We supply remote-control toys to a large toy company that reopens our price every year.
Its next range needs a remote-control humanoid robot with a dart launcher on one arm and a claw on the other, for children of six and up.

1. Volume is 60,000 a year. Parts and assembly may cost US$12 per toy, tooling apart. We give back about 3 % a year, so bought parts must be available from several makers.
2. It has to fit the range's box: at most 390 mm high, 340 mm wide and 150 mm deep with the arms hanging. Mass is at most 1 kg.
3. It moves forward, backward and round corners on hard floors at 0.15 to 0.3 m/s, and looks as if it walks. It must not tip over with both arms raised.
4. Each arm rises from hanging to level within 1 s.
5. It fires five of our darts, one per key press. A dart is 65 mm long, and its shaft has three ribs, 0.9 mm thick and 4.5 mm across. No shot exceeds 0.08 J. No other rod thicker than 1.5 mm may be loaded. Loaded darts stay in a hanging arm.
6. The claw holds our 14 mm thick, 20 g accessory. A finger caught in it must come free by hand.
7. Nothing breaks or comes off when a child leans on the toy (100 N), pulls a foot sideways (20 N), forces an arm, pulls at any part that can be gripped (90 N), or drops the toy from 0.85 m.
8. There are lights in the face and both forearms, sound, and something on the head that is moved by hand and stays where it is put.
9. It obeys our infrared handset. The supply is 3.7 V at a mean 3 W, and lasts one hour per charge. It charges from 5 V at no more than 500 mA, through our micro-USB B lead. The battery can be reached only with a tool.

---

**What the brief asks of the structure**

I plan on 0.8 kg, of which about 0.5 kg is head, trunk and arms. The worst loads come from the child: 50 N down each leg, and 20 N sideways at a sole 164 mm below the hip. For the shoulders I allow 120 g of arm with its centre 80 mm out, plus the accessory at 125 mm: 0.094 + 0.025 = 0.12 N m.

**Looking like walking without balancing**

1. *Wheels in the soles.* Real steps would shift 0.8 kg sideways by 43 mm, which is 0.34 N m at an ankle, and would need about six servos. At some US$1.50 each they would take US$9 of the 12. Instead, each foot has one motor, two driven wheels and two free rollers 76 mm ahead of them. Driving the feet differently steers the toy.

2. *Legs that swing as parallelograms.* Thigh and rear link are both 48 mm long, so the sole stays flat while the leg swings 15° each way. Pulsing the feet in turn makes the toy shuffle.

3. *A spring centres each leg.* Otherwise the trunk would sink to one stop. At 15° the trunk loads each leg with 0.5 × 9.81 × 0.048 × sin 15° / 2 = 0.03 N m. The spring gives 3.2 N × 11.5 mm = 0.037 N m at rest and about 0.07 N m at full swing. The steel hip rod, in an arc slot in each thigh, is the stop.

4. *Foot gearing of 60.8:1* (9:36, 9:36, 10:38). The motor's 9,000 rpm becomes 148 rpm, or 0.22 m/s on 28 mm tyres. The rated 0.04 N m gives 2.9 N per foot. Swinging a leg fully against its spring takes 0.07 / 0.048 = 1.5 N.

**Arms that a child will force**

5. *Spur gears and a clutch, not a worm.* A worm would lock, so a forced arm would load its teeth directly. Four spur stages give 301:1, 180°/s and a rated 0.15 N m against the 0.12 needed. The last gear drives the arm through sprung face teeth. With 18 to 24 N of spring and 50° flanks they slip at about 0.25 N m.

6. *Two leaf switches per shoulder* end the travel. Hard stops lie beyond them.

**Five darts from one small motor**

7. *One cam, five sprung plungers.* Five solenoids would each need a driver and a current peak. Here the child cocks each plunger by pushing a dart in. A barbed blade catches, and a 60 rpm gear motor turns a cam that frees the blades in turn.

8. *Energy is set by the spring.* At 0.41 N/mm, worked from 16.5 to 1.5 mm of compression, it stores 0.5 × 0.41 × (16.5² − 1.5²) = 55 mJ.

9. *Mouths shaped like the dart.* Three 1.1 mm slots pass its ribs, but no round rod over 1.3 mm. A springy tongue beside each barrel grips the dart's outer rib, because the barb holds only the plunger.

**A claw that closes by spring**

10. The motor only opens the finger; a spring shuts it. With 3.8 N on a 7.7 mm lever, the finger presses at least 2.3 N on an item 12.5 mm below its pivot. Round a 14 mm item the two faces spread downward by about 17°, so at a friction of 0.2 they hold 2 × 2.3 × (0.2 − 0.15) = 0.23 N against the accessory's 0.2 N. A second spring in the push rod yields between 9 and 17 N if the opening finger is held.

**Power, head and wiring**

11. *One 803040 lithium cell*, 3.7 V and 0.9 Ah: 3.3 Wh / 3 W = 1.1 h. It sits in the waist behind a door with two captive screws.

12. *The head's moving feature is a visor.* It turns on two ear caps, braked by O-rings. A smoked window covers the eye lamps and the infrared receiver.

13. *All leads run inside*, through neck, pods, upper arms, hip journals and knees. Six motors at rated current take 4 × 0.5 + 2 × 0.3 = 2.6 A, on a path built for 3 A.

**Choices made for the price**

14. All four large gearboxes use the same size 130 motor, motor pinion and compound gears. One hip block half serves twice, and the upper arm halves serve both arms. Of the 86 thread-forming screws, 79 are 2.3 × 8. Motors, switches, plugs and cell are common sizes.

**How the pieces are made**

- Body shells, hip block, soles, caps, links, trim, barrel block, claw base and finger: injection-moulded ABS, which takes falls better than polystyrene. Walls are mostly 2 mm, and 1.8 in the shins. They are drawn with draft, mostly 0.7 to 1°, and with screw bosses cored out so that no sink shows.
- Gears, gearboxes, wheels, cams, plungers, barrel cover, push rod and tappet: moulded acetal, which runs on itself and on steel pins with a little grease.
- Visor, face window, muzzle and wrist ring: moulded polycarbonate, for light and toughness.
- Tyres: moulded TPE, stretched onto the wheels.
- Axles: sawn hexagon steel, which drives the wheels without keys.
- Springs: coiled wire. Boards: FR4.
- Upper arms and joint caps: sprayed silver after moulding.

**Assembly and service**

1. Build the four gearboxes, and screw each foot drive to its sole.
2. Close the shins round soles, rollers and links.
3. Join the hip block with the foot leads inside. Add rod, springs, inner thighs, shins and clips; plug in the leads; then close the thighs.
4. Build launcher and claw, and lay them in the rear forearm halves. Add the upper arms, and close forearms and pods.
5. Close the head round window, eye board, speaker and visor.
6. Lay button, main board, arms with their gearboxes, head and legs in the torso front, and plug in the leads.
7. Screw on the back, then fit cell and door.

For service, eight screws open the torso. The cell changes through its door.

**Check against the brief**

- Cost: not costed; quotes from several makers must show US$12, less 3 % a year. Items 1, 7 and 14 serve it. The 59 different mouldings are a heavy tooling bill.
- Size: met; 347 high, about 302 wide and 126 deep, inside 390, 340 and 150.
- Mass: 0.8 kg estimated; to be weighed.
- Speed: 0.22 m/s at rated load, within 0.15 to 0.3. Barely loaded, motors that stall at 1.5 A approach 9,000 / (1 − 0.5 / 1.5) = 13,500 rpm, or 0.33 m/s, so the controller must cap their voltage. The shells clear the floor by only 2 mm, so thresholds and carpet will stop it. Corners are to be tested, because the rollers don't swivel and have to skid.
- Walking look: to be tested; a full swing comes close to the tyres' grip, and if they slip, the hip springs must be softer.
- Tipping: met by estimate when standing. Raised arms move the centre of mass 2 × 0.12 × 80 / 0.8 = 24 mm forward, a full swing adds about 8 and the accessory 3; the rollers stand 48 ahead. That leaves 13 mm, so a sudden stop in this pose is to be tested.
- Arm lift: 0.5 s by calculation; to be tested with the finished arms. Only gear friction holds them up.
- Darts: energy met, since even from the end of the plunger's 15.4 mm travel the spring gives only 58 mJ of the 80 allowed. Foreign rods met, at 1.3 mm against 1.5. Single shots to be tested, because the cam lifts a blade barely further than it needs; its lobe should be higher. Hold in a hanging arm to be tested.
- Claw: grip on the 14 mm item to be tested, with 0.23 N calculated against 0.2 N on an assumed friction, so the faces should be parallel at 14 mm; things under about 11 mm are not clamped against the thumb. A caught finger comes free with about 1.5 N at the tip: met.
- Leaning, 100 N: to be tested. At the leg's stop the rod presses each thigh with about 52 N, or 6.5 MPa.
- Foot pulled sideways: to be tested. The hollow hip journal sees 20 × 164 / 140 mm³ = 23 MPa, and more at its root, which is drawn sharp and needs a radius.
- Forced arm: clutch slips at about 0.25 N m; to be tested. At the hard stops it can't help: 90 N across the claw puts 90 × 123 / 15 / 2 = 369 N on each lug's 4 mm², or about 90 MPa, twice what ABS bears: not met. The lugs must be larger.
- 90 N pull and 0.85 m fall: to be tested. The solvent-set caps, and the claw finger on its single screw, are the first suspects.
- Lights and sound: boards and speaker are drawn, but LEDs and amplifier aren't in the model yet. Visor: it moves by hand; whether its O-rings hold it at every angle is to be tested.
- Handset and charging: provided for; to be tested, with the charger set to draw no more than 500 mA. One hour: to be tested, because the calculated 1.1 h takes a new cell's full charge. Tool for the battery: met.
- Left and right foot leads have the same plug, and so have the shoulder leads. A function test must catch a swap.

design.py (build123d, millimetres) builds the pieces and their assembly, and ends with product, the parts list, where each made piece names the folder of its shop programs. Its other words: bodies: what moves as one, the first standing still; joins: how the copies of a body hold; joints: a tree, each at 0 in the pose drawn; stops: copies that meet at the end of a range; loops: pins that close a linkage; couples: gears, screws, belts and cables; followers: pushed along until they touch; rolls: how it runs on the floor; springs: their two ends; cables: drawn only; order: each copy with the way it comes from, and how far; show: about six seconds of the product at work; along: threaded on before the wire is fixed; bends: pressed aside as the other moves; limbs: a latch, tab or flap that bends as part of its piece; yearly: how many are made in a year; spec: the ratings, loads, sizes and flows of such a product; drives: what moves each axis; tools: tool points with their payload. Part 1 of 4:

FILE: design.py
"""Remote-control humanoid toy robot with a dart launcher and a claw.

Left and right are the robot's own. Every moulding is drawn with its mould opening along its own Z.
An outline is a list of corners (x, y) or (x, y, radius); a row is (y, x0, x1, height, fullness).
"""

import math
from bisect import bisect
from copy import deepcopy
from functools import cache
from itertools import accumulate, product as pairs

from build123d import *


# ---------------------------------------------------------------- skeleton
EAR_Z = 309.5
SHOULDER_X, SHOULDER_Z = 52.6, 257
LEG_X, HIP_Z, KNEE_Z = 43, 164, 116
LAUNCHER_AT = (-118.6, 0, 158)
WRIST_AT, WRIST_TILT = (125.8, 0, 165), 8.5
LEG_SWING, ARM_RANGE, CLAW_OPEN, VISOR_RANGE = 15, (-5, 95), 30, (-1.2, 92)

# ---------------------------------------------------------------- moulding practice
WALL, RIB, DRAFT, CORE_DRAFT, LEAST_DRAFT, SHUT_OFF = 2, 1.2, 1, 0.7, 0.55, 3
COVE, SMALL_COVE = 0.7, 0.4  # radii of inside corners: half a thin wall, and less where a neighbour is close
LIP, LIP_THICK, LIP_PLAY, PLAY, GRIP = 1.2, 0.98, 0.08, 0.15, 0.04
BASE = -1.6  # a half body runs this far past its parting, for the lip
SCREW, SCREW_LONG, SCREW_HEAD = 2.3, 8, 4.4
PILOT, SCREW_HOLE, BOSS, WELL, WELL_FLOOR = 0.8 * SCREW, 2.6, 4.6, 5, 1.2
PILOT_DEEP, CORED_DEEP, LONG_SCREW = SCREW_LONG - WELL_FLOOR + 0.8, 20, 20
WASHER, WASHER_THICK = 7, 0.5
PIN, BOARD, GLUE_PLAY, CROSS_HOLE, CROSS_SEAT = 2, 1.2, 0.08, 8, 7
LIMIT_BODY, LIMIT_HIGH, LIMIT_LEAF = (6.4, 4.8), 3.4, 11.3  # leaf switch

# ---------------------------------------------------------------- head (origin between the ears)
HEAD_ROWS = [(-36, -27.8, 27.8, 36, 2.2), (-20, -28.2, 28.2, 32.5, 2.3), (0, -28.2, 28.2, 29.5, 2.4), (10.5, -28.1, 28.1, 28.5, 2.4)]
HEAD_REAR_ROWS = [(-36, -27.8, 27.8, 24, 2.2), (-20, -28.2, 28.2, 28, 2.3), (0, -28.2, 28.2, 30, 2.4), (10.5, -28.1, 28.1, 29.5, 2.4)]
CROWN = 20
JAW = [(9, -33, 25), (22, -28.3, 25), (34, -15.5), (34, 45)]
EAR_BOSS, EAR_FACE = 22.4, 30.6
FACE = [(7.5, 7.6, 36), (19.6, 11.6, 1), (21.3, 8.5, 4), (22.3, -0.5, 10), (18.4, -11, 9), (8.5, -15.8, 25)]
NOSE = [(7.6, -36), (1.6, -18)]
FOREHEAD = [(3.5, 16.5, 8), (7.2, 18.8, 1.5), (7.9, 26, 5), (11.6, 30.3), (11.6, 36)]
FOREHEAD_FROM, FOREHEAD_THICK, FOREHEAD_PEG, FOREHEAD_PEGS = 4, 1.3, 2.6, [(-3.6, 21.5), (3.6, 21.5)]
HEAD_SCREWS = [(-15, 18.5, 4), (15, 18.5, 4), (-18.5, -19.5, 9), (18.5, -19.5, 9)]  # x, y, seat
NECK, NECK_FLANGE, NECK_Y = 20, 25, (-37.2, -35.6)
CREST = (4, 30.1, 21.5)  # half width, top, length: stops the raised visor
EYE_BOARD, EYE_BOARD_Z, EYE_SCREWS = (24, 44, -3.5), 14, [(0, 14.5), (0, -21.5)]
PANE_FROM, PANE_POSTS = 13.4, [(-10, -3), (10, -3)]
GATE_TAB, GATE_TAB_AT, GATE_TAB_END = (1.3, 6), (22.9, 1), 10  # on the face window's foot
SPEAKER, SPEAKER_Y, SPEAKER_Z, SPEAKER_RIM = 28, 2, 16.5, 2.5
GRILLE_HOLE, GRILLE_PITCH = 1.8, 5
VISOR_R, VISOR_HALF, VISOR_THICK, VISOR_INNER, VISOR_FOOT = 37.4, 34.4, 1.8, 31.2, 6
VISOR = [(-6.5, -7, 6.8), (6.5, -7, 6.8), (7.4, 9, 10), (22, 38), (22, 45), (-17.7, 45), (-17.7, 38), (-7.4, 9, 10)]  # seen from the side
EAR_CAP, EAR_CAP_X = 21, (34.8, 38.2)
EAR_STEM, EAR_NECK = 7, (4.6, 3.6)
O_RING, O_RING_AT = (5.5, 1), -2.5  # bore and cord, and place on the stem
LEAD_IN_X, LEAD_IN = 33, 20  # where the visor's bores begin to flare for the O-rings (ISO 3601-2), and their angle

# ---------------------------------------------------------------- torso (origin on the floor)
CHEST = [(20, 205.5, 30), (36, 213.5, 30), (49, 234, 40), (49, 279.3, 7), (28, 289.5, 20), (10, 292, 20)]
CHEST_CROWN, CHEST_FRONT, CHEST_REAR, CHEST_FULL = (0, 243), 44, 32, 2.7
COLLAR, COLLAR_BORE, COLLAR_END = 41, 24.4, SHOULDER_X - 0.3
WAIST_ROWS = [[(204.6, -30.7, 30.7, 23.5, 2.3), (218, -31.9, 31.9, 24.7, 2.3)], [(193, -28.2, 28.2, 21.3, 2.3), (208, -30.5, 30.5, 23.3, 2.3)]]
PELVIS_ROWS = [(141, -31, 31, 12, 3.2), (146, -34, 34, 19, 3.2), (153, -36.2, 36.2, 24, 3.2), (163, -37.5, 37.5, 26.5, 3.2), (178, -37.6, 37.6, 27, 3.2),
               (185.5, -35.6, 35.6, 26.3, 3), (189.5, -32.7, 32.7, 25.2, 2.7), (201, -32.2, 32.2, 24.5, 2.5)]
PELVIS_SIDE = 30.3
PELVIS = [(14, 145, 30), (PELVIS_SIDE, 148.3, 3), (PELVIS_SIDE, 179), (42, 179), (42, 197.4)]
CROTCH = [(7.5, 142, 2), (11, 148.5), (20.5, 172, 8), (29, 184.5, 2), (15, 189, 20), (4, 187.2, 20)]
KEEL = [(7, 142.3, 2), (12, 152)]
PELVIS_LAMP, PELVIS_LAMP_AT, PELVIS_LAMP_TILT = (10.6, 5.4), (15, 175), -18
RIVETS, BUCKLE = [(x, y) for x in (-5, 5) for y in (207, 198.6)], [(3.5, 200.2), (5.3, 203.4)]
BREASTPLATE = [(4, 213.5), (13, 219.5, 25), (23, 234, 40), (28, 254, 60), (25.5, 277, 30), (22, 290)]
CRESCENT = [(7, 253.3, 22), (16.3, 247.3), (13.5, 259, 20), (5.5, 266.5, 12)]
SHIELD = [(4.2, 215.4), (12.1, 220.6, 24), (19.4, 231.2, 30), (22, 238.3, 0.8), (15.6, 248.4), (8, 258)]
YOKE = [(30.6, 255.5), (34, 263.5, 30), (41, 272.3, 20), (47.5, 277), (47.5, 297), (24.5, 297), (27.4, 276, 30), (29, 263, 30)]
EPAULETTE = [(27.2, 283.4), (30.3, 283), (30.3, 286), (33.8, 285.2), (34.4, 280.6), (37.2, 280.6), (37.3, 284.1), (40.7, 282.7), (41.3, 277.2), (44, 277.2), (44.3, 280.6), (47.2, 279.4), (47.2, 295), (27.2, 295)]
STUD, STUD_Y = 8.4, 213.5
BUTTON, BUTTON_Y, BUTTON_Z, BUTTON_TRAVEL, BUTTON_FREE = 22, 235.5, (36.5, 37.7, 45.6), 0.5, 0.3
PACK, PACK_Z = [(20.5, 171, 4), (20.5, 260, 6)], 33
CELL, CELL_Y, CELL_PAD = (30.5, 43, 8.3), 201.4, (20, 30, 2)  # 803040 lithium cell with its protection board, at its largest
CELL_PLUG, CELL_PLUG_Y, CELL_POCKET, CELL_POCKET_Y = (15, 10.2, 7), 230.6, (32, 56.6), 207.8  # JST XH, 3 ways, mated
CELL_LEAD_HOLE = (7.4, 10.8, 11.8)  # width, height, place: the lead's plug passes it
DOOR, DOOR_THICK, DOOR_SCREWS = [(18, 172.5, 3), (18, 243.1, 3)], 1.5, [(0, 176), (0, 239.6)]
DOOR_SCREW_LONG, DOOR_CLIP, DOOR_CLIP_ROOM = 10, (1.5, 4, 0.4), (4.8, 0.9)  # DIN 6799: groove, outside, thickness
SOCKETS_Y, SOCKETS_DEEP = 250.5, 7
SOCKET_BOARD, SOCKET_BOARD_Y, SOCKET_BOARD_SCREWS = (36, 14), SOCKETS_Y - 1, [(-14.7, SOCKETS_Y), (14.7, SOCKETS_Y)]
POWER_SWITCH_AT, POWER_SWITCH, SWITCH_TRAVEL = (-6.2, SOCKETS_Y), (11, 6), 3
USB_AT, USB, USB_SHELL = (6.2, SOCKETS_Y), (9, 4.4), (7.5, 2.5)  # micro-USB B
TORSO_SCREWS = [(s * x, y, seat) for x, y, seat in [(37.2, 277, 5), (39, 233, 12), (23.6, 200.5, 0), (26.5, 185.5, 6)] for s in (-1, 1)]
MAIN_BOARD = [(16.5, -30.6, 3), (22, -28.4, 1.5), (22, -23, 1), (30, -23, 3), (30, 23, 3)]  # its tongue reaches below the shoulder gearboxes
MAIN_BOARD_Y, MAIN_BOARD_Z = 248, 29.4
MAIN_BOARD_SCREWS = [(-22, 240), (22, 240), (0, 261)]

# ---------------------------------------------------------------- shoulder pod and upper arm (origin on the shoulder axis)
POD = [(6.6, 39, 7), (39.5, 52.5, 25), (58.5, 33, 21), (33.5, -19, 34), (13.5, -33, 15), (2.2, -28, 8)]
POD_CROWN, POD_DEEP, POD_FULL = (25, 13), 27, 2.9
POD_RING, POD_RING_OVAL = [(0, -21.5, 1), (16, -26), (16, 31), (0, 28.6, 4)], (3.3, 26.5, 21)
JOURNAL, JOURNAL_FLANGE, JOURNAL_X = 24, 30, (-4.4, -2.6)
STOP_LUG, STOP_FROM = [(4.8, 14), (4.1, 17.6)], 7.1  # the arm meets its hard stops at -10 and 100 deg
POD_BADGE_AT, POD_BADGE, POD_BAR = (25.7, 24.7), (24.4, 17.8, 11.4), (13, 3.2)
POD_RIDGE = [(38.6, 28.4), (40.2, 26.9), (50.6, 37.6), (48.6, 39.6)]
BEND_AT, BEND_R, BEND_ANGLE, ARM_TUBE = (30.4, -31.7), 32.5, 61.5, 28
BALL = 36
BALL_LONG, ARM_END, CROSS_FROM_END = 24, -48, 6.5
POD_SCREWS = [(14, -19, 9), (36.5, 40.5, 9), (12.5, 11, 12)]
ARM_CABLE = 3.6

# ---------------------------------------------------------------- launcher forearm (origin at its lower face)
LAUNCHER_ROWS = [(-3, -26.6, 29.4, 27, 2.3), (12, -26.3, 29.8, 27.5, 2.3), (33, -24.5, 29.8, 27.5, 2.3), (52, -21.5, 26.6, 25, 2.3), (69, -17.5, 21.5, 21.5, 2.3)]
LAUNCHER = [(-36, 0), (36, 0), (36, 46.5), (23, 58.3, 25), (-6, 66.3, 45), (-36, 62)]
CUFF, CUFF_X, CUFF_TOP = (39.6, 36.6), 4, 71.6
BAND = [(-34, 49.8), (-9, 50), (-8.8, 51.8), (7, 48.5, 40), (22, 38.5, 40), (35, 21.5), (35, 74), (-34, 74)]
BAND_RIDGE = [(-34, 54), (-9, 57.5, 40), (10, 53.5, 40), (24, 42.5, 30), (35, 27), (35, 75), (-34, 75)]
SIDE_PLATE = [(-34, 11.3), (-23, 11.3, 10), (-10.5, 23, 25), (-5.6, 42, 22), (-9, 51), (-34, 51)]
SIGHT = [(-30.6, 5, 1.5), (-27.5, 0.4), (-22, 0.4), (-22, 11), (-25.5, 11)]
SLOT_MARK = [(13.6, 17, 4.2), (34, 16), (34, 26.4), (13.6, 25.6, 4.2)]
SLOT_RIBS, SLOT_RIB = [(26, 19.6), (26, 23)], (16, 1.1, 0.4)
LAUNCHER_SCREWS = [(22.8, 12, 0), (23.4, 41, 0), (-22.3, 13, 0)]
BARRELS, BARREL_R, DART_BORE = 5, 14, 4.8
MUZZLE, MUZZLE_RING, MUZZLE_Z = (44, 41.4, 36.4), 47, (-18.3, -16.4, -14, -2)
CORE, CORE_END = 30.4, -11.3
CORE_WALL = 1.4
BLOCK_FLANGE, BLOCK_Z, BLOCK_SCREW_R, MUZZLE_OPENING = 46, (2.6, 4.2, 32.7), 18, 42.5
PLUNGER, PLUNGER_HEAD, PLUNGER_NOSE, STROKE = 6.8, 2, (4.5, 20.8), 15
BLADE, BLADE_X, BLADE_TIP, BARB, BLADE_PRELOAD = (1.3, 2.6), -0.4, 35, 0.8, 0.8
MOUTH_SLOT, MOUTH_LAND = 1.1, 1.4  # for a dart's shaft of three ribs, 0.9 thick and 4.5 across
DART_GRIP = [(2.7, BLOCK_Z[0]), (2.4, -6), (1.5, -8), (2.6, -10.5), (3.2, -10.5), (3.8, BLOCK_Z[0])]  # out from a barrel's axis: root, knee, crest, tip and back
DART_GRIP_WIDE, DART_GRIP_PLAY = 2.4, 0.3  # at the root, and all round it in the muzzle's slot
BARREL_ANGLES, COVER_SCREW_ANGLES, MUZZLE_SCREW_ANGLES = [90 + 360 / BARRELS * k for k in range(BARRELS)], (270, 126), (198, 342)
COVER_THICK, COVER_POST, COVER_CUP, HEADS_SUNK, DART_SPRING = 1.6, 4.3, (7, 4), 0.3, 6.6
CAM_Z, CAM_R, CAM_RISE = (35.9, 38.9, 40.4, 50.4), (13, 16.6), 36  # foot, top of the bevel, top, end of the stem; the flank rises over 36 deg
SPOKE, SPOKE_LAG = (10.5, 2), 18  # reach and width of the cam's index spokes, and the angle by which one follows the lobe
INDEX_R, INDEX_ANGLE, INDEX_SKEW, INDEX_Z = 19.3, 54, -20, 40.8  # the index switch
LAMP_BOARD = (18, 8.5)

# ---------------------------------------------------------------- claw forearm (origin at the wrist) and claw (tilted with it)
CLAW_ARM_ROWS = [(-7, -18.5, 21.2, 21.5, 2.2), (3, -21.7, 22.4, 22.5, 2.2), (22, -27.4, 25.4, 26.5, 2.2), (39, -28.8, 25.6, 27, 2.2), (52, -28, 22.8, 26, 2.2), (67, -27.5, 14.6, 23, 2.2), (88, -31, 0.5, 17, 2.2)]
CLAW_ARM = [(-36, 36 * math.tan(math.radians(WRIST_TILT))), (36, -36 * math.tan(math.radians(WRIST_TILT))), (36, 86), (3.7, 86), (-36, 43.5)]
ARMOUR = [(6.9, 12.4), (34, 11), (34, 74.5), (0.6, 60), (1, 51.4), (-13.6, 46.6, 1), (-12, 33.5, 16), (1, 22, 25)]
CLAW_ARM_SCREWS = [(-20.5, 27, 5), (13, 54, 8)]
WRIST_RING, WRIST_RING_HIGH, WRIST_SPIGOT = 46.6, 10, 35
PALM = [(-6.8, -10.2), (-13.5, -19, 2), (-12.6, -33.7, 1), (-3.6, -33.2, 1), (-5, -22, 1.5), (-2.4, -18.5), (-2.4, -14.5), (13, -14.5), (14.6, -18.4), (17.2, -17.5), (16.7, -10.2)]
THUMB_POCKET = [(-6.4, -13.4), (-11.9, -19.7, 1), (-11.1, -32.1), (-5.2, -31.8), (-6.6, -21.5, 2), (-4.2, -17.5)]
PALM_PLATE = [(3.8, -11), (3.8, -25, 4), (14, -27.3), (15.8, -29, 1), (19.7, -28.3, 1), (17.4, -11)]
PALM_Z, FINGER_Z, ROD_Z = (-1.1, 2.4, 9.5), (2.6, 9.6), (2.6, 5.6)
FINGER_AT, KNUCKLE, FINGER_STUB = (9.6, -20.3), 11, 6
FINGER = [(-3.7, 0), (-1.3, -14.2, 3), (-9.4, -28.4, 1), (-2.8, -31.8, 2.5), (6.8, -14.8, 4), (5.2, 0)]
FINGER_RIB, FINGER_RIB_HIGH = [(-4.2, -2), (-2.2, -14, 3), (-10.1, -27.8, 0.8), (-8.1, -28.3), (-0.2, -14.3), (-2.4, -2)], 3.5
HORN, HORN_TIP, HORN_NECK = 8, 3, 2.2
SHUT_LUG, OPEN_LUG = [(-3, 3.6), (-5.6, 3), (-5.6, 5.75), (-4, 5.75), (-2, 4.4)], [(4.6, 0), (7.8, 0), (7.4, -2.4), (3.8, -3)]
ROD_X, ROD_WIDE, ROD_Y, ROD_HEAD = 0.9, 5, (-21.5, 8, 9.5, 17.1, 18.6), 10
TAPPET_WIDE, TAPPET_Y, TAPPET_HOOK, RELIEF_SPRING, SPRING_PIP = 13, (15.3, 29.1, 32.5), 0.7, 9, (6.4, 2)
ROD_GUIDES = [(10.3, ROD_WIDE), (17.6, TAPPET_WIDE), (25, TAPPET_WIDE)]  # place, and the width of what runs in it
ECCENTRIC, THROW = 10, HORN * math.sin(math.radians(CLAW_OPEN / 2))
CLAW_MOTOR_AT, CLAW_SPRING, RING_FLOOR = (ROD_X, TAPPET_Y[2] + ECCENTRIC / 2 - THROW, 2), 7.4, -8.5
SECTOR_BASE, SECTOR_R, SECTOR = 4.33, 5.2, (-121, 14)  # on the eccentric, in degrees from its throw: it holds the claw's switch from open to shut
CLAW_SWITCH_AT, CLAW_SWITCH_TURN = (-9.7, 32.3, 6), 220
PALM_SCREW, PALM_STEM, CLAW_LAMP_AT = (10.4, 7), (8.4, 6.2), (-9, 0, -1.4)

# ---------------------------------------------------------------- hip block, thigh (origin on the hip axis, in the seam) and link
THIGH_LONG = HIP_Z - KNEE_Z
THIGH_CIRCLES = [(7.8, 0.2, 12.5), (-7.8, 0.2, 12.5), (-8, 6 - THIGH_LONG, 10), (0, -THIGH_LONG, 13), (8, 6 - THIGH_LONG, 10)]
THIGH_OUTER = [(20, 5.3), (-35, 19.8, 20), (-70, 19.8)]  # (y, height over the seam)
THIGH_INNER = [(20, 12.1), (-18.2, 12.1, 2), (-24.3, 21.7, 4), (-70, 21.7)]
THIGH_EDGE, FORK, FORK_Y = (5, 3), 10.8, 8 - THIGH_LONG
THIGH_STRIP, THIGH_STRIP_WIDE = [(19.4, -13), (19, -41)], 5.7
LEG_PLUG, LEG_PLUG_AT = (5.9, 15, 5.8), (-10.5, -20.5, 0.9)  # JST PH, 2 ways, mated, and its seat in the inner half
THIGH_SCREWS = [(0, -13, 1.4), (0, -27, 5)]
PANEL, PANEL_THICK = [(8.5, -33, 7), (14, 8.5, 11)], 2.2
HIP_BLOCK, HIP_JOURNAL, HIP_JOURNAL_END, HIP_SCREW = (17.3, 10.5), 12, LEG_X + 6.6, (7, 6)
LINK_X, LINK_PIN, LINK_THICK, KNEE_PIN = 12, 4, 9, 18
LINK_WIDE, LINK_FLANGE, LINK_WEB, LINK_EYE, LINK_PLAY, HIP_PLAY = 6.4, 1.8, 2, 8, 0.08, 0.2
CLIP = (3.2, 7, 0.6)  # DIN 6799: groove, outside, thickness
HIP_SPRING, HIP_SPRING_LONG, HIP_SPRING_X = 6.5, 12, -11.5
CAP, CAP_HIGH, HEEL_CAP = 21, 4.6, 14
KNEE_JOURNAL, CAP_PEG, PEG_DRAFT = 8.2, 5.6, 1.2

# ---------------------------------------------------------------- shin with foot (origin on the floor, in the seam)
SHIN_ROWS = [(-1, -68.5, 54.5, 34.3, 4), (10, -70, 55, 35.9, 3.9), (22, -69.5, 54, 35.9, 3.7), (33, -67, 49, 35, 3.5), (40, -62, 43, 33.9, 3.3), (46, -52, 38, 33.2, 3),
             (52, -37.5, 34.5, 32.5, 2.8), (58, -35.3, 33, 31.6, 2.7), (73, -33.5, 30, 28.2, 2.6), (85, -29, 26, 25.6, 2.6), (104, -20.5, 20, 21.5, 2.8), (112, -18.5, 18.5, 20.2, 3)]
SHIN_FROM, SHIN_TO, SHIN_WALL, TONGUE_R, TONGUE = 2, 107, 1.8, 15.5, 10.5
GUARD = [(-20.6, 101), (-19, 119.5, 1.5), (-8, 119.5), (-8, 101)]  # the guards meet the thigh just past the leg's swing
REAR_GUARD = [(19.6, 101), (19, 119.5, 1.5), (8, 119.5), (8, 101)]
KNEE_SHIELD = [(86.6, 0), (90, 7.5, 6), (98, 11.8, 10), (110, 12.8)]  # (y, height over the seam), seen from the toe
TOE_BAND = [(33.6, 0), (33.2, 26, 6), (36, 30.5, 1), (44.2, 25, 6), (45.6, 0)]
TOE_CAP = [(14.5, 0), (14.4, 12, 1), (0, 24)]
INSTEP_RIBS, INSTEP_RIB, INSTEP_PAD = (55, 59, 63), (2.2, 4.4), [(52.5, 10), (66, 9)]
ANKLE_AT, HEEL_CAP_AT, CAP_TILT = (0, 67.5, 30.4), (14, 35, 34.9), 10
SHIN_SCREWS = [(-64.6, 21, 0), (-23, 80.5, 8), (41, 30, 12), (12, 94, 8)]
TOE_NOTCH = (4.4, 16)  # width and floor: the toe screw's well opens forward where its wall would run out to a knife edge
SOLE, SOLE_Y, SOLE_KEY = [(30, -63, 18), (30, 49.5, 17)], (4.5, 6.3), -10
SOLE_RIBS = [(-33, 26.5, 7), (SOLE_KEY, 26.5, 7), (10, 26.5, 7), (28, 26.5, 7), (44, 15.3, 12)]  # place, reach, height; the last two bear at the axle and the gearbox's rear screw
SOLE_WINDOW = [(-60.4, -4), (46.4, -4), (44.8, 26, 8), (-58.8, 26, 12)]
WHEEL, WHEEL_RIM, WHEEL_Z, WHEEL_X, WHEEL_HUB, AXLE = 28, 23, (18.5, 25), 28, 5.5, 2.5
ROLLER, ROLLER_Z, ROLLER_X, ROLLER_PIN = 20, (10.7, 18.7), -48, 50
SHORT_PIN, LONG_PIN = 16, 20

# ---------------------------------------------------------------- gearing
MODULE, SHIFT, BACKLASH = 0.5, 0.3, 0.08
PINION_TEETH, WHEEL_TEETH, LAST_PINION, AXLE_TEETH, CLUTCH_TEETH = 9, 36, 10, 38, 47
GEAR_WIDE, GEAR_LEVELS = 2.4, (0.8, 4.2, 7.2)
FIRST_GEAR_HIGH, LAST_GEAR_HIGH, OUTPUT_WIDE = 6.2, 7.8, 4
CASE_WALL, CASE_X, LUG_HALF = 1.5, 16, 0.95
COUPLING, COUPLING_SQUARE, COUPLING_SHANK, CLUTCH, CLUTCH_RIDGE, CLUTCH_RIDGES = 9, 6, 5, 17, 0.8, 6
LOBE_R, LOBE, LIMIT_R, LIMIT_ANGLE = 7.6, 2.8, 18, 56.6  # the lobe bends a leaf 0.65 at the end of the range, and 1.3 at the hard stop
MOTOR, MOTOR_CORNER, MOTOR_SLEEVE = (20, 15, 25), 1, 12  # size 130
GEAR_MOTOR, GEAR_MOTOR_SHAFT, GEAR_MOTOR_HOLES, GEAR_MOTOR_TAGS = (12, 10, 24), (3, 2.5, 10), 9, (4, 1.8)  # size N20


# ================================================================ drawing aids
ALONG_X = Plane((0, 0, 0), x_dir=(0, 0, -1), z_dir=(1, 0, 0))
ALONG_Y = Plane((0, 0, 0), x_dir=(0, 0, -1), z_dir=(0, 1, 0))


def tan(degrees):
    return math.tan(math.radians(degrees))


def polar(r, degrees, at=(0, 0)):
    return at[0] + r * math.cos(math.radians(degrees)), at[1] + r * math.sin(math.radians(degrees))


def flipped(corners):
    return [(-c[0], *c[1:]) for c in reversed(corners)]


def both(corners):
    """A symmetric outline from its right half."""
    return corners + flipped(corners)


def moved(corners, x=0.0, y=0.0, turn=0.0):
    return [(*polar(math.hypot(*c[:2]), math.degrees(math.atan2(c[1], c[0])) + turn, (x, y)), *c[2:]) for c in corners]


def oblong(wide, high, r=0.0, x=0.0, y=0.0):
    return [(x + i * wide / 2, y + k * high / 2, r) for i, k in ((1, -1), (1, 1), (-1, 1), (-1, -1))]


def belt(circles):
    """The outline that wraps circles (x, y, r) listed anticlockwise."""
    sides = []
    for (ax, ay, ar), (bx, by, br) in zip(circles, circles[1:] + circles[:1]):
        out = math.atan2(by - ay, bx - ax) - math.acos((ar - br) / math.hypot(bx - ax, by - ay))
        sides.append(Vector(math.cos(out), math.sin(out)))
    return [(*tuple(Vector(x, y) + (a + b) * (r / (1 + a.dot(b))))[:2], r) for (x, y, r), a, b in zip(circles, sides[-1:] + sides, sides)]


def outline(corners, inset=0.0, z=0.0):
    """The closed wire through rounded corners, set in by inset. Radii that don't fit their sides shrink."""
    if sum(a[0] * b[1] - b[0] * a[1] for a, b in zip(corners, corners[1:] + corners[:1])) < 0:
        corners = corners[::-1]
    count, points = len(corners), [Vector(c[0], c[1], z) for c in corners]
    sides = [points[(k + 1) % count] - points[k] for k in range(count)]
    ways = [side.normalized() for side in sides]
    turns = [math.atan2(ways[k - 1].cross(ways[k]).Z, ways[k - 1].dot(ways[k])) for k in range(count)]
    radii = [c[2] if len(c) > 2 else 0 for c in corners]
    legs = [r * abs(math.tan(t / 2)) for r, t in zip(radii, turns)]
    fits = [min(1, 0.97 * sides[k].length / (legs[k] + legs[(k + 1) % count] + 1e-9)) for k in range(count)]
    stops = []
    for k, (a, b, turn) in enumerate(zip(ways[-1:] + ways, ways, turns)):
        corner = points[k] + Vector(0, 0, 1).cross(a + b) * (inset / (1 + a.dot(b)))
        r = max(radii[k] * min(fits[k - 1], fits[k]) - inset * math.copysign(1, turn), 0.15)
        leg = r * abs(math.tan(turn / 2))
        stops.append((corner - a * leg, corner + (b - a).normalized() * r * (1 / math.cos(turn / 2) - 1), corner + b * leg) if radii[k] else (corner,))
    edges = []
    for here, there in zip(stops, stops[1:] + stops[:1]):
        if len(here) > 1:
            edges.append(Edge.make_three_point_arc(*here))
        edges.append(Edge.make_line(here[-1], there[0]))
    return Wire(edges)


def slab(corners, z0, z1, inset=0.0, draft=DRAFT, true=None):
    """An outline drawn from z0 to z1, narrowing toward z1 by the draft; its size is true at z0, or at true."""
    if not draft:
        return Solid.extrude(Face(outline(corners, inset, z0)), (0, 0, z1 - z0))
    inset -= abs((z0 if true is None else true) - z0) * tan(draft)
    return Solid.make_loft([outline(corners, inset, z0), outline(corners, inset + abs(z1 - z0) * tan(draft), z1)], True)


def post(d, z0, z1, at=(0, 0), draft=0.0):
    """A round of diameter d at z0, narrowing toward z1 by the draft."""
    foot, high = Plane((at[0], at[1], z0), x_dir=(0.8, 0.6, 0), z_dir=(0, 0, z1 - z0)), abs(z1 - z0)
    return Solid.make_cone(d / 2, d / 2 - high * tan(draft), high, foot) if draft else Solid.make_cylinder(d / 2, high, foot)


def box(x0, x1, y0, y1, z0, z1):
    return Solid.make_box(abs(x1 - x0), abs(y1 - y0), abs(z1 - z0), Plane((min(x0, x1), min(y0, y1), min(z0, z1))))


def turned(profile):
    """An outline (radius, z) turned about Z."""
    return Solid.revolve(Face(Plane.XZ * outline(profile)), 360, Axis.Z)


def united(*solids):
    return solids[0].fuse(*solids[1:])


def common(a, b):
    return Compound(a.intersect(b).solids())


def coved(solid, r, axis=Axis.Z, end=-1):
    """A solid with the rim of one end face rounded, save along a half body's base: cut away, it leaves a rounded inside corner."""
    solid = solid.solid()
    rim = solid.faces().sort_by(axis)[end].edges()
    return solid.fillet(r, [edge for edge in rim if axis == Axis.Z or edge.center().Z > BASE + 0.1])


def eased(solid, inset, r, axis=Axis.Z, ends=(-1,)):
    """A part of a half shell's form. Set in by a whole wall it is the hollow, and its ends are coved."""
    for end in ends if inset >= min(WALL, SHIN_WALL) else ():
        solid = coved(solid, r, axis, end)
    return solid


def blended(solid, prism, *bodies):
    """A solid rounded wherever the prism's faces cross those of a half body."""
    on = lambda body, at: body.solid().shell().distance_to(at) < 0.01
    return solid.fillet(COVE, [edge for edge in solid.edges() if (at := edge @ 0.5).Z > BASE + 0.1 and on(prism, at) and any(on(body, at) for body in bodies)])


def trimmed(body, prism, inset, mode=Mode.INTERSECT):
    """A part of a half shell's form, trimmed by a prism. In the hollow the edges of the trim are coved."""
    left = (common(body, prism) if mode == Mode.INTERSECT else body.cut(prism)).solid()
    return blended(left, prism, body) if inset >= min(WALL, SHIN_WALL) else left


def roots(part, z):
    """The edges where something stands on a part's level faces at z."""
    return [edge for face in part.faces().filter_by(Plane.XY) if abs(face.center().Z - z) < 1e-4 for wire in face.inner_wires() for edge in wire.edges()]


def half_section(y, x0, x1, high, full, lean):
    """Half a superellipse across Y, closed along its base; it leans in from the parting by the draft."""
    middle, half, high = (x0 + x1) / 2, (x1 - x0) / 2, high - BASE
    lean = min(lean * high, 0.5 * half)
    angles = [k * math.pi / 200 for k in range(201)]
    rise = [math.sin(t) ** (2 / full) if 0 < k < 200 else 0 for k, t in enumerate(angles)]
    fine = [(middle + (half - lean * r) * math.copysign(abs(math.cos(t)) ** (2 / full), math.cos(t)), y, BASE + high * r) for t, r in zip(angles, rise)]
    points, long = spaced(fine, 15)
    ways = [Vector(-lean, 0, way * high).normalized() * (long / 14) for way in (1, -1)]
    return Wire([Edge.make_spline(points, ways, parameters=list(range(15)), scale=False), Edge.make_line(points[-1], points[0])])


def spaced(fine, count):
    """count points at even steps along a fine chain of points, and its length."""
    run = [0, *accumulate(math.dist(a, b) for a, b in zip(fine, fine[1:]))]
    spots = [(min(bisect(run, s := run[-1] * k / (count - 1)), len(run) - 1) - 1, s) for k in range(count)]
    return [tuple(a + (b - a) * (s - run[i]) / (run[i + 1] - run[i]) for a, b in zip(fine[i], fine[i + 1])) for i, s in spots], run[-1]


def row_at(rows, y):
    """The row at y, on curves that pass through the given rows and never overshoot them."""
    k = min(max(bisect([r[0] for r in rows], y) - 1, 0), len(rows) - 2)
    rates = [[(v - u) / (b[0] - a[0]) for u, v in zip(a, b)] for a, b in zip(rows, rows[1:])]
    slopes = [[2 * p * q / (p + q) if p * q > 0 else 0 for p, q in zip(rates[max(i - 1, 0)], rates[min(i, len(rates) - 1)])] for i in (k, k + 1)]
    h = rows[k + 1][0] - rows[k][0]
    t = (y - rows[k][0]) / h
    s = min(max(t, 0), 1)
    return [(1 + 2 * s) * (1 - s) ** 2 * a + s * (1 - s) ** 2 * h * p + s * s * (3 - 2 * s) * b + s * s * (s - 1) * h * q + (t - s) * h * (p if t < 0 else q)
            for a, b, p, q in zip(rows[k], rows[k + 1], *slopes)]


def hull(rows, inset=0.0, dome=0.0, count=12):
    """The smooth half body through rows, its skin set in by inset; dome closes it above the last row."""
    first, last, fine = rows[0][0], rows[-1][0], []
    for y in (first + (last - first) * k / 120 for k in range(121)):
        near = [(row_at(rows, y + inset * math.sin(t)), inset * math.cos(t)) for t in (math.radians(a) for a in range(-84, 85, 7))]
        tight, wide = (min, max) if inset >= 0 else (max, min)
        fine.append((y, wide(r[1] + w for r, w in near), tight(r[2] - w for r, w in near), tight(r[3] - w for r, w in near), near[12][0][4]))
    y, x0, x1, high, full = fine[-1]
    for t in (math.radians(a) for a in range(2, 85, 2) if dome):
        fine.append((y + (dome - inset) * math.sin(t), x0 * math.cos(t), x1 * math.cos(t), high * math.cos(t), full))
    rows = spaced(fine, count)[0]
    steep = [min(math.hypot(1, max(abs(b[1] - a[1]), abs(b[2] - a[2])) / (b[0] - a[0])), 3) for a, b in zip(rows[:1] + rows, rows[1:] + rows[-1:])]
    return Solid.make_loft([half_section(*row, tan(1.5 * DRAFT) * s) for row, s in zip(rows, steep)])


def pillow(corners, crown, high, full, inset=0.0):
    """The half body that swells from an outline at the parting to its crown."""
    rim, high, middle = outline(corners), high - inset - BASE, Vector(crown)
    stops = [(k / 44 - rim.edges()[-1].length / 2 / rim.length) % 1 for k in range(44)]
    points = [rim @ t + Vector(0, 0, inset).cross(rim % t) - middle for t in stops]
    reach = sum(p.length for p in points) / len(points)
    profile = [((reach - tan(2.5 * DRAFT) * high * rise) * math.cos(t) ** (2 / full), high * rise) for t in (math.radians(a / 2) for a in range(178)) for rise in [math.sin(t) ** (2 / full)]]
    levels = spaced([p for p in profile if p[0] > 0.1 * reach], 12)[0]
    return Solid.make_loft([Wire([Edge.make_spline([middle + p * (r / reach) + Vector(0, 0, BASE + z) for p in points], periodic=True, parameters=list(range(45)))]) for r, z in levels])


def stencil(corners, true=25.0, inset=0.0):
    """The prism of a relief, true in size at the height of the skin that it stands on."""
    return slab(corners, BASE - 1, 50, inset, CORE_DRAFT, true)


@cache
def survey(body):
    """A function that gives the height of a half body over a point."""
    points, triangles = deepcopy(body).tessellate(0.002, 0.2)
    cells = {}
    for corners in ([tuple(points[i]) for i in t] for t in triangles):
        spans = [range(int(min(c[i] for c in corners) // 4), int(max(c[i] for c in corners) // 4) + 1) for i in (0, 1)]
        for cell in pairs(*spans):
            cells.setdefault(cell, []).append(corners)

    def height(x, y):
        found = [BASE]
        for a, b, c in cells.get((x // 4, y // 4), []):
            shares = [(p[0] - x) * (q[1] - y) - (q[0] - x) * (p[1] - y) for p, q in ((b, c), (c, a), (a, b))]
            if min(shares) >= 0 and sum(shares) > 1e-9:
                found.append(sum(s * p[2] for s, p in zip(shares, (a, b, c))) / sum(shares))
        return max(found)
    return height


def draped(corners, lower, upper, floor=-12):
    """A prism with a bevel that follows a curved skin. lower, upper: (inset, height over a point) of the bevel's two edges."""
    more = math.copysign(0.45, upper[0] - lower[0])
    levels = [(lower[0] - more, lambda x, y: floor), lower, upper, (upper[0] + 2 * more, lambda x, y: 100)]
    counts, wires = [max(2, round(e.length / 1.3)) for e in outline(corners).edges()], []
    for inset, height in levels:
        runs = [[e @ (k / n) for k in range(n + 1)] for e, n in zip(outline(corners, inset).edges(), counts)]
        wires.append(Wire([Edge.make_spline([(p.X, p.Y, height(round(p.X, 4), round(p.Y, 4))) for p in run], parameters=list(range(len(run)))) for run in runs]))
    return Solid.make_loft(wires, True)


def relief(skin, proud, *outlines, bevel=0.6):
    """Raised panels with bevelled edges: what the outlines cut from a body that stands proud of the skin."""
    low, high = survey(skin), survey(proud)
    prisms = [draped(corners, (-bevel, lambda x, y: low(x, y) - 0.35), (bevel, lambda x, y: high(x, y) + 0.35)) for corners in outlines]
    return [solid for prism in prisms for solid in common(proud, prism).solids()]


def notch(solid):
    """An opening in a rim: the solid's upper half, with straight sides below the parting."""
    top = common(solid, box(-200, 200, -200, 400, 0, 100))
    return united(*top.solids(), *[Solid.extrude(f, (0, 0, -3)) for f in top.faces().filter_by(Plane.XY) if abs(f.center().Z) < 1e-4])


def upper(solid):
    return common(solid, box(-200, 200, -200, 400, BASE, 100))


def lengthwise(solid, y=0.0, x=0.0):
    """A round piece laid along X in the parting."""
    return Pos(x, y) * (ALONG_X * solid)


def upright(solid, x=0.0, y=0.0):
    """A round piece laid along Y in the parting."""
    return Pos(x, y) * (ALONG_Y * solid)


def lip_line(tongue):
    return LIP_THICK + LIP_PLAY * tongue


def shell(skin, form, tongue, wall=WALL):
    """A half shell: the skin hollowed to an even wall, with a tongue or a groove along its rim."""
    middle = common(form(lip_line(tongue)), box(-200, 200, -200, 400, 0, 100))
    rims = [f for f in middle.faces().filter_by(Plane.XY) if abs(f.center().Z) < 1e-4]
    below = box(-200, 200, -200, 400, -40, 0)
    with BuildPart() as half:
        add(skin)
        if tongue:
            add(below.cut(*[Solid.extrude(f, (0, 0, -LIP)) for f in rims]), mode=Mode.SUBTRACT)
        else:
            add(below.fuse(*[Solid.extrude(f, (0, 0, LIP + 0.2)) for f in rims]), mode=Mode.SUBTRACT)
        add(form(wall), mode=Mode.SUBTRACT)
    return half.part


def within(form, tongue, features):
    """Bosses and ribs, cut off in the middle of the wall."""
    beyond = box(-200, 200, -200, 400, BASE + 0.1, 100).cut(form(lip_line(tongue)))
    return [solid for f in features for solid in f.cut(beyond).solids()]


def boss(x, y, seat, gap=0.0):
    return post(BOSS, seat + gap, 50, (x, y), -CORE_DRAFT)


def pilot(x, y, seat, gap=0.0, deep=PILOT_DEEP):
    return post(PILOT + 0.08, seat + gap - 0.01, seat + gap + deep, (x, y), LEAST_DRAFT)


def washer_pilot(x, y, seat):
    return post(PILOT + 0.08, seat - 0.01, seat + SCREW_LONG + 0.1, (x, y), CORE_DRAFT)


def tube(x, y, seat, gap=0.0):
    return post(WELL + 2 * RIB, gap - seat, 50, (x, y), -CORE_DRAFT)


def well(x, y, seat, gap=0.0, draft=CORE_DRAFT):
    """The screw's way in: a well down to a floor."""
    return post(WELL, gap - seat + WELL_FLOOR, 55, (x, y), -draft).fuse(post(SCREW_HOLE, gap - seat - 0.1, gap - seat + 2, (x, y)))


def sunk_pilot(at, face, deep=PILOT_DEEP):
    """A pilot hole that goes down from a face."""
    return post(PILOT + 0.08, face + 0.01, face - deep, at, LEAST_DRAFT)


def fixings(screws, rear):
    return [(tube if rear else boss)(*s) for s in screws]


def fixing_holes(screws, rear, form):
    """Wells in a rear half. In a front half the pilots core their bosses down to the wall, so that no sink shows outside."""
    if rear:
        return [well(*s) for s in screws]
    wall = survey(form(WALL))
    room = [min(wall(*polar(PILOT / 2, a, (x, y))) for a in range(0, 360, 90)) - seat - sum(gap) for x, y, seat, *gap in screws]
    return [pilot(*s, deep=min(max(round(deep - 0.1, 1), PILOT_DEEP), CORED_DEEP)) for s, deep in zip(screws, room)]


def limit_cheeks(x0, x1):
    """Two ribs that clock a leaf switch, whose screw is at the origin."""
    side = LIMIT_BODY[1] / 2 + 0.03
    cheek = [(side, -0.5), (side + RIB, -0.5), (side + RIB, 2.2), (side + 0.3, 2.2), (side, 1.7)]
    return [Plane.YZ * slab(profile, x0, x1, draft=0) for profile in (cheek, flipped(cheek))]


def limit_stand(deep):
    """A pillar that carries a leaf switch at its origin. The cheeks stand on two pairs of ribs."""
    ends, wide = (-0.9, 2.1), LIMIT_BODY[1] + 2 * RIB + 0.06
    ribs = [slab(oblong(1, wide, x=x), 0, -deep, draft=-LEAST_DRAFT) for x in ends]
    return [post(BOSS, 0, -deep, draft=-LEAST_DRAFT), *ribs, *[cheek for x in ends for cheek in limit_cheeks(x - 0.5, x + 0.5)]]


def arm_seat(end, d, rear):
    """What holds an end of the upper arm, whose X points out of the tube: a cradle, and fins on the screw boss that passes through the tube."""
    cradle = slab(oblong(RIB, 90, x=-1), LIP + 0.3, 50, draft=-CORE_DRAFT, true=14).cut(lengthwise(post(d + 2 * PLAY, -5, 5)))
    fins = [common(tube(-CROSS_FROM_END, 0, 0), slab(oblong(*size, x=-CROSS_FROM_END), 8, 50, draft=-CORE_DRAFT, true=14)) for size in ((RIB, 10), (10, RIB))]
    return [end * feature for feature in [cradle] + fins * (not rear)]


def cross_screw(end):
    return (*tuple((end * Pos(-CROSS_FROM_END, 0)).position)[:2], CROSS_SEAT)


def other_hand(piece):
    with BuildPart() as mirrored:
        add(piece.mirror(Plane.YZ))
    return mirrored.part


# ================================================================ the skin: each form is half a link, set in by inset
@cache
def head_hull(inset, rear=False):
    return hull(HEAD_REAR_ROWS if rear else HEAD_ROWS, inset, CROWN, 18)


@cache
def head_form(inset, rear=False):
    ears = common(lengthwise(post(EAR_BOSS - 2 * inset, -40, 40)), slab(oblong(2 * EAR_FACE, 40), BASE, 20, inset, CORE_DRAFT))
    ears = eased(ears, inset, COVE, Axis.X, (0, -1))
    neck = upper(upright(post(NECK - 2 * inset, NECK_Y[0] + 0.5 - 2 * inset, -28)))
    return united(common(head_hull(inset, rear), stencil(both(JAW), 0, inset)), ears, neck)


def head_skin(rear=False):
    details = [common(upright(post(NECK_FLANGE, -40, -30)), slab(oblong(40, NECK_Y[1] - NECK_Y[0], y=sum(NECK_Y) / 2), BASE, 15, 0, CORE_DRAFT))]
    if rear:
        details.append(common(slab(oblong(2 * CREST[0], 12, 1.5, y=CREST[1] - 6), 3, CREST[2], true=CREST[2]), box(-9, 9, 0, 40, 0, 40).cut(head_hull(lip_line(True), True))))
    else:
        details += [common(nose, stencil(both(JAW), 0, -0.2)) for nose in relief(head_hull(0), head_hull(-0.9), both(NOSE), bevel=0.8)]
    return united(head_form(0, rear), *details)


def saddle(inset):
    """The hollow between the shoulders in which the head sits."""
    return slab(moved(both(JAW), y=EAR_Z), BASE - 1, 50, -0.3 - inset, -CORE_DRAFT, 0)


@cache
def chest(inset, rear=False):
    return pillow(both(CHEST), CHEST_CROWN, CHEST_REAR if rear else CHEST_FRONT, CHEST_FULL, inset)


@cache
def pelvis(inset):
    return hull(PELVIS_ROWS, inset, count=16)


@cache
def torso_form(inset, rear=False):
    collars = common(lengthwise(post(COLLAR - 2 * inset, -60, 60), SHOULDER_Z), slab(oblong(2 * COLLAR_END, 60, y=SHOULDER_Z), BASE, 30, inset, CORE_DRAFT))
    collars = eased(collars, inset, SMALL_COVE, Axis.X, (0, -1))
    waist = [hull([(a[0] + inset * (k == 0), *a[1:]), b], inset, count=2) for k, (a, b) in enumerate(WAIST_ROWS)]
    trunk = [trimmed(chest(inset, rear), saddle(inset), inset, Mode.SUBTRACT), trimmed(pelvis(inset), stencil(both(PELVIS), 0, inset), inset)]
    if rear:
        pack = eased(slab(both(PACK), 10 if inset else BASE, PACK_Z - inset, inset, true=PACK_Z), inset, SMALL_COVE)
        trunk = [*trunk, pack] if inset else [blended(united(*trunk, pack).solid(), pack, *trunk)]
    return united(*trunk, *collars.cut(box(-32, 32, 200, 300, -9, 40)).solids(), *waist, slab(both(KEEL), BASE, 12 - inset, inset))

def torso_skin(rear=False):
    details = relief(chest(0, rear), chest(-0.6, rear), YOKE, flipped(YOKE), bevel=0.45)
    details += relief(chest(-0.6, rear), chest(-1.2, rear), EPAULETTE, flipped(EPAULETTE), bevel=0.3)
    if not rear:
        details += relief(chest(0), chest(-0.8), both(BREASTPLATE))
    details = [solid for d in details for solid in d.cut(saddle(0.1)).solids()]
    details += [common(plate, slab(oblong(80, 80, y=KEEL[0][1] + 40), BASE, 40, 0.2)) for plate in relief(pelvis(0), pelvis(-0.9), both(CROTCH))]
    if not rear:
        lamp = moved(oblong(*PELVIS_LAMP, PELVIS_LAMP[1] / 2 - 0.2), *PELVIS_LAMP_AT, PELVIS_LAMP_TILT)
        details += relief(chest(-0.8), chest(-1.5), both(CRESCENT), bevel=0.5) + relief(pelvis(-0.9), pelvis(-1.5), lamp, flipped(lamp), bevel=0.45)
        details += relief(chest(-0.8), chest(-1.2), both(SHIELD), bevel=0.4)
        details += [common(chest(-1.7), post(STUD + 1.6, 24, 44, (0, STUD_Y), 5)), common(hull(WAIST_ROWS[1], -0.9, count=2), slab(both(BUCKLE), 21, 25, -0.6, 20))]
        details += [Pos(*at, row_at(WAIST_ROWS[at[1] < 204], at[1])[3] - 1.1) * Solid.make_sphere(2, angle1=0) for at in RIVETS]
    return united(torso_form(0, rear), *details)


@cache
def pod_pillow(inset):
    return pillow(POD, POD_CROWN, POD_DEEP, POD_FULL, inset)


@cache
def pod_form(inset):
    centre, tall, deep = POD_RING_OVAL
    oval = Face(Wire([Edge.make_ellipse(tall - inset, deep - inset, Plane((-1, centre, 0), x_dir=(0, 1, 0), z_dir=(1, 0, 0)), -90, 270)]))
    ring = common(Solid.extrude(oval, (18, 0, 0)), slab(POD_RING, BASE, 30, inset, CORE_DRAFT))
    journal = common(lengthwise(post(JOURNAL - 2 * inset, -8, 6)), slab(oblong(20, 60, x=JOURNAL_X[0] + 10), BASE, 20, inset, CORE_DRAFT))
    return united(pod_pillow(inset), ring, journal)


def pod_skin():
    outer, inner, middle = (oblong(d, d, d / 2, *POD_BADGE_AT) for d in POD_BADGE)
    low, high = survey(pod_pillow(0)), survey(pod_pillow(-0.6))
    ring = relief(pod_pillow(0), pod_pillow(-0.6), outer, bevel=0.5)[0].cut(draped(inner, (0.5, lambda x, y: low(x, y) - 0.35), (-0.5, lambda x, y: high(x, y) + 0.35)))
    flange = lengthwise(post(JOURNAL_FLANGE, -8, 0).cut(post(JOURNAL - 1, -9, 1))).fuse(Plane.YZ * slab(both(STOP_LUG), -8, 0, draft=0))
    flange = common(flange, slab(oblong(JOURNAL_X[1] - JOURNAL_X[0], 60, x=sum(JOURNAL_X) / 2), BASE, 20, 0, CORE_DRAFT))
    bar = relief(pod_pillow(-0.6), pod_pillow(-1.2), moved(oblong(*POD_BAR), *POD_BADGE_AT, -45), bevel=0.4)
    return united(pod_form(0), flange, ring, *relief(pod_pillow(0), pod_pillow(-0.6), middle, POD_RIDGE, bevel=0.45), *bar)


def ball_place():
    """Where the bend leaves the ball: X points away from the pod."""
    return Pos(*polar(BEND_R, BEND_ANGLE, BEND_AT)) * Rot(0, 0, BEND_ANGLE - 90)


def arm_tube(inset, past=0.0):
    r, x = ARM_TUBE / 2 - inset, BEND_AT[0] + BEND_R
    section = Face(Wire([Edge.make_circle(r, Plane((x, BEND_AT[1], 0), x_dir=(0, 0, -1), z_dir=(0, 1, 0)))]))
    return Solid.revolve(section, BEND_ANGLE + 3, Axis((*BEND_AT, 0), (0, 0, 1))).fuse(Solid.extrude(section, (0, ARM_END - BEND_AT[1] - past, 0)))


@cache
def upper_arm_form(inset):
    ball = turned([(0, -BALL_LONG - 1), (BALL / 2 - inset, -BALL_LONG - 1), (BALL / 2 - inset, -3.4 - 0.4 * inset, 6 - inset), (ARM_TUBE / 2 - 0.6 - inset, 0.6 - 0.6 * inset), (0, 0.6 - 0.6 * inset)])
    ball = ball_place() * common(lengthwise(ball), slab(oblong(40, 60, x=20 - BALL_LONG), BASE, 25, inset, CORE_DRAFT))
    return united(common(arm_tube(inset, 1), slab(oblong(200, 100, y=ARM_END + 50), BASE, 25, inset, CORE_DRAFT)), ball)


@cache
def launcher_hull(inset):
    return hull(LAUNCHER_ROWS, inset, count=8)


@cache
def launcher_form(inset):
    cuff = upright(Solid.make_cone(CUFF[0] / 2 - inset, CUFF[1] / 2 - inset, 17.5), CUFF_X, CUFF_TOP - 16.5)
    cuff = common(cuff, slab(oblong(80, 60, y=CUFF_TOP - 30), BASE, 30, inset, CORE_DRAFT))
    return united(common(launcher_hull(inset), stencil(LAUNCHER, 0, inset)), cuff)


def launcher_skin():
    details = relief(launcher_hull(0), launcher_hull(-0.7), SIDE_PLATE, SLOT_MARK, bevel=0.5) + relief(launcher_hull(0), launcher_hull(-1.1), BAND)
    details += relief(launcher_hull(-1.1), launcher_hull(-1.6), BAND_RIDGE) + relief(launcher_hull(-0.7), launcher_hull(-1.1), *[oblong(*SLOT_RIB, *at) for at in SLOT_RIBS], bevel=0.25)
    return united(launcher_form(0), common(united(*details), stencil(LAUNCHER, 0, 0.15)), slab(SIGHT, BASE, 3.5).cut(launcher_hull(1.4)))


@cache
def claw_arm_hull(inset):
    return hull(CLAW_ARM_ROWS, inset, count=12)


@cache
def claw_arm_form(inset):
    return common(claw_arm_hull(inset), stencil(CLAW_ARM, 0, inset))


def claw_arm_skin():
    return united(claw_arm_form(0), *relief(claw_arm_hull(0), claw_arm_hull(-1.7), ARMOUR, bevel=0.8))


def across(profile, x0, x1, inset=0.0):
    """What lies under a profile (y, height), from x0 to x1."""
    corners = profile + [(c[0], -8) for c in (profile[-1], profile[0])]
    return Plane.YZ * slab(corners, x0, x1, inset, 0)


@cache
def thigh_form(inset, inner=False):
    solid = common(slab(belt(THIGH_CIRCLES), BASE, 30, inset, true=0), across(THIGH_INNER if inner else THIGH_OUTER, -30, 30, inset)).solid()
    tops = [f for f in solid.faces() if f.normal_at().Z > 0.3]
    edges = [e for f in tops for e in f.edges()]
    return solid.fillet(THIGH_EDGE[inner] - inset, [e for e in edges if sum(e.is_same(o) for o in edges) == 1])


def thigh_skin(inner=False):
    strip = THIGH_STRIP + [(17, y) for x, y in reversed(THIGH_STRIP)]
    return united(thigh_form(0, inner), *[slab(corners, BASE, THIGH_STRIP_WIDE, true=0) for corners in (strip, flipped(strip))])


@cache
def shin_hull(inset):
    return hull(SHIN_ROWS, inset, count=26)


@cache
def shin_form(inset):
    body = eased(common(shin_hull(inset), stencil(oblong(200, SHIN_TO - SHIN_FROM, y=(SHIN_TO + SHIN_FROM) / 2), 0, inset)), inset, COVE, Axis.Y, (0,))
    seat = post(2 * THIGH_CIRCLES[3][2] + 1 + 2 * inset, TONGUE - 2 * WALL, 40, (0, KNEE_Z), -DRAFT)
    tongue = eased(post(2 * (TONGUE_R - inset), BASE, TONGUE - inset, (0, KNEE_Z), DRAFT), inset, COVE)
    guards = [[(*corner[:2], inset + 1) for corner in guard] if inset >= SHIN_WALL else guard for guard in (GUARD, REAR_GUARD)]  # rounder inside
    return united(trimmed(body, seat, inset, Mode.SUBTRACT), tongue, *[eased(slab(guard, BASE, TONGUE - inset, inset), inset, COVE) for guard in guards])


def on_the_front(profile):
    """A raised panel on the front of the leg, from its outline (y, height over the seam) as seen from the toe."""
    view = Plane((0, 0, 0), x_dir=(0, 1, 0), z_dir=(-1, 0, 0))

    def ahead(y, z, inset):
        x0, x1, high, full = row_at(SHIN_ROWS, y)[1:]
        share = min((max(-z, 0) - BASE) / (high - inset - BASE), 0.98)
        slope = (row_at(SHIN_ROWS, y + 1)[1] - row_at(SHIN_ROWS, y - 1)[1]) / 2
        return ((x1 - x0) / 2 - inset * math.hypot(1, slope)) * (1 - share ** full) ** (1 / full) - (x0 + x1) / 2 + z * tan(1.5 * DRAFT)
    corners = [(profile[0][0] - 0.2, 5), *[(c[0], -c[1], *c[2:]) for c in profile[1:-1]], (profile[-1][0], -profile[-1][1])] + [(profile[-1][0] + 0.2, 5)] * (profile[-1][1] > 0)
    if profile[0][1]:
        corners.insert(1, (profile[0][0], -profile[0][1]))
    return view * draped(corners, (-0.55, lambda y, z: ahead(y, z, 0) - 0.5), (0.55, lambda y, z: ahead(y, z, -0.8) + 0.5), TONGUE_R - 1.5)


def cap_place(at):
    return Pos(at) * Rot(-CAP_TILT, 0, 0)


def shin_skin():
    ribs = [[(y - INSTEP_RIB[0] / 2, INSTEP_RIB[1]), (y + INSTEP_RIB[0] / 2, INSTEP_RIB[1])] for y in INSTEP_RIBS]
    proud = common(shin_hull(-0.8), stencil(oblong(200, SHIN_TO - SHIN_FROM, y=(SHIN_TO + SHIN_FROM) / 2), 0, 0.2))
    details = [common(proud, on_the_front(p)) for p in (KNEE_SHIELD, TOE_BAND, TOE_CAP, *ribs)]
    details.append(common(shin_hull(-0.4), on_the_front(INSTEP_PAD)))
    seats = [cap_place(at) * post(d + 0.4, 0, -3.5, draft=-25) for d, at in ((CAP, ANKLE_AT), (HEEL_CAP, HEEL_CAP_AT))]
    return united(shin_form(0), *details, *seats)


def facing(way, at):
    """The place of a half whose Z points that way and whose Y points up."""
    return Location(Plane(at, x_dir=Vector(0, 0, 1).cross(Vector(way)), z_dir=way))


FRONT, REAR, LEFT, RIGHT = (0, -1, 0), (0, 1, 0), (1, 0, 0), (-1, 0, 0)


# ================================================================ head
def head_openings(more=0.0):
    """Slots for the necks of the ear caps."""
    wide, high = (side / 2 + 0.05 + more for side in EAR_NECK)
    return [box(s * 25, s * 33, -wide, wide, -3, high) for s in (-1, 1)]


def grille():
    cells = [(GRILLE_PITCH * (i + k / 2), GRILLE_PITCH * k * math.sqrt(3) / 2) for i, k in pairs(range(-2, 3), repeat=2) if abs(i + k) < 3]
    return [(x, y + SPEAKER_Y) for x, y in cells]


SPEAKER_SCREWS = [(0, SPEAKER_Y + s * (SPEAKER + BOSS + 0.5) / 2, SPEAKER_Z) for s in (-1, 1)]


def make_head_front():
    skin = survey(head_hull(0))
    eye_screws = [(*at, EYE_BOARD_Z + BOARD) for at in EYE_SCREWS]
    with BuildPart() as head:
        add(shell(head_skin(), head_form, False))
        add(draped(both(FACE), (0, lambda x, y: skin(x, y) - 1), (-2.4, lambda x, y: skin(x, y) + 0.3), 3), mode=Mode.SUBTRACT)
        add(within(head_form, False, fixings(HEAD_SCREWS + eye_screws, False)))
        add(fixing_holes(HEAD_SCREWS + eye_screws, False, head_form) + head_openings(), mode=Mode.SUBTRACT)
        add([post(FOREHEAD_PEG + GLUE_PLAY, 15, 30, at) for at in FOREHEAD_PEGS], mode=Mode.SUBTRACT)
    return head.part


def make_head_rear():
    form = lambda inset: head_form(inset, True)
    at = (0, SPEAKER_Y)
    seat = post(SPEAKER + 2.8, SPEAKER_Z + 0.6, 40, at, -DRAFT).cut(post(SPEAKER + 0.15, SPEAKER_Z + SPEAKER_RIM, 10, at, -2 * DRAFT), post(SPEAKER - 2, 15, 41, at, DRAFT))
    room = form(WALL).cut(seat).solid()
    room = room.fillet(COVE, [edge for edge in room.edges().filter_by(GeomType.BSPLINE) if edge.bounding_box().min.Z > SPEAKER_Z + SPEAKER_RIM])
    with BuildPart() as head:
        add(shell(head_skin(True), lambda inset: room if inset == WALL else form(inset), True))
        add(within(form, True, fixings(HEAD_SCREWS, True) + fixings(SPEAKER_SCREWS, False)))
        add(fixing_holes(HEAD_SCREWS, True, form) + [washer_pilot(*at) for at in SPEAKER_SCREWS] + head_openings(), mode=Mode.SUBTRACT)
        add([post(GRILLE_HOLE, 20, 35, hole) for hole in grille()], mode=Mode.SUBTRACT)
    return head.part


def gate_tab_band(x0, x1):
    """The outline of the face window's gate tab from the side, drawn from x0 to x1."""
    top, half = PANE_FROM + 1.5, GATE_TAB[1] / 2
    side = [(half - (top - GATE_TAB_END) * tan(2 * SHUT_OFF), GATE_TAB_END), (half, top)]
    return Plane.YZ * slab(moved(both(side), GATE_TAB_AT[1]), x0, x1, draft=0)


def make_face_window():
    """It is gated at the end of a tab, where the vestige stands 1 mm clear of the head."""
    blade = Pos(GATE_TAB_AT[0], 0, GATE_TAB_END) * Rot(0, -2 * DRAFT, 0) * slab(oblong(GATE_TAB[0], 20), -1, 10, draft=0)
    tab = common(blade, gate_tab_band(0, 30))
    with BuildPart() as window:
        add(common(head_hull(1.1), slab(both(FACE), PANE_FROM, 40, 0.3, true=25)))
        add(common(head_hull(WALL + 0.1), slab(both(FACE), PANE_FROM, 40, -1.5, true=25).fuse(tab)))
        add(head_hull(WALL + 1.3).cut(tab), mode=Mode.SUBTRACT)
        add([common(post(2.4, EYE_BOARD_Z + BOARD + 0.05, 40, at, -CORE_DRAFT), head_hull(WALL + 0.7)) for at in PANE_POSTS])
    return window.part


def make_forehead_insert():
    with BuildPart() as insert:
        add(common(head_hull(-FOREHEAD_THICK - 0.1), slab(both(FOREHEAD), FOREHEAD_FROM, 40, true=20)))
        add(head_hull(-0.1), mode=Mode.SUBTRACT)
        add([common(post(FOREHEAD_PEG, 20, 40, at), head_hull(-0.7)) for at in FOREHEAD_PEGS])
    return insert.part


@cache
def visor_arch(inset):
    rows = [(y, -VISOR_HALF, VISOR_HALF, math.sqrt(VISOR_R ** 2 - y * y) + VISOR_FOOT, 2.9) for y in range(-24, 25, 3)]
    return Pos(0, 0, -VISOR_FOOT) * hull(rows, inset, count=9)
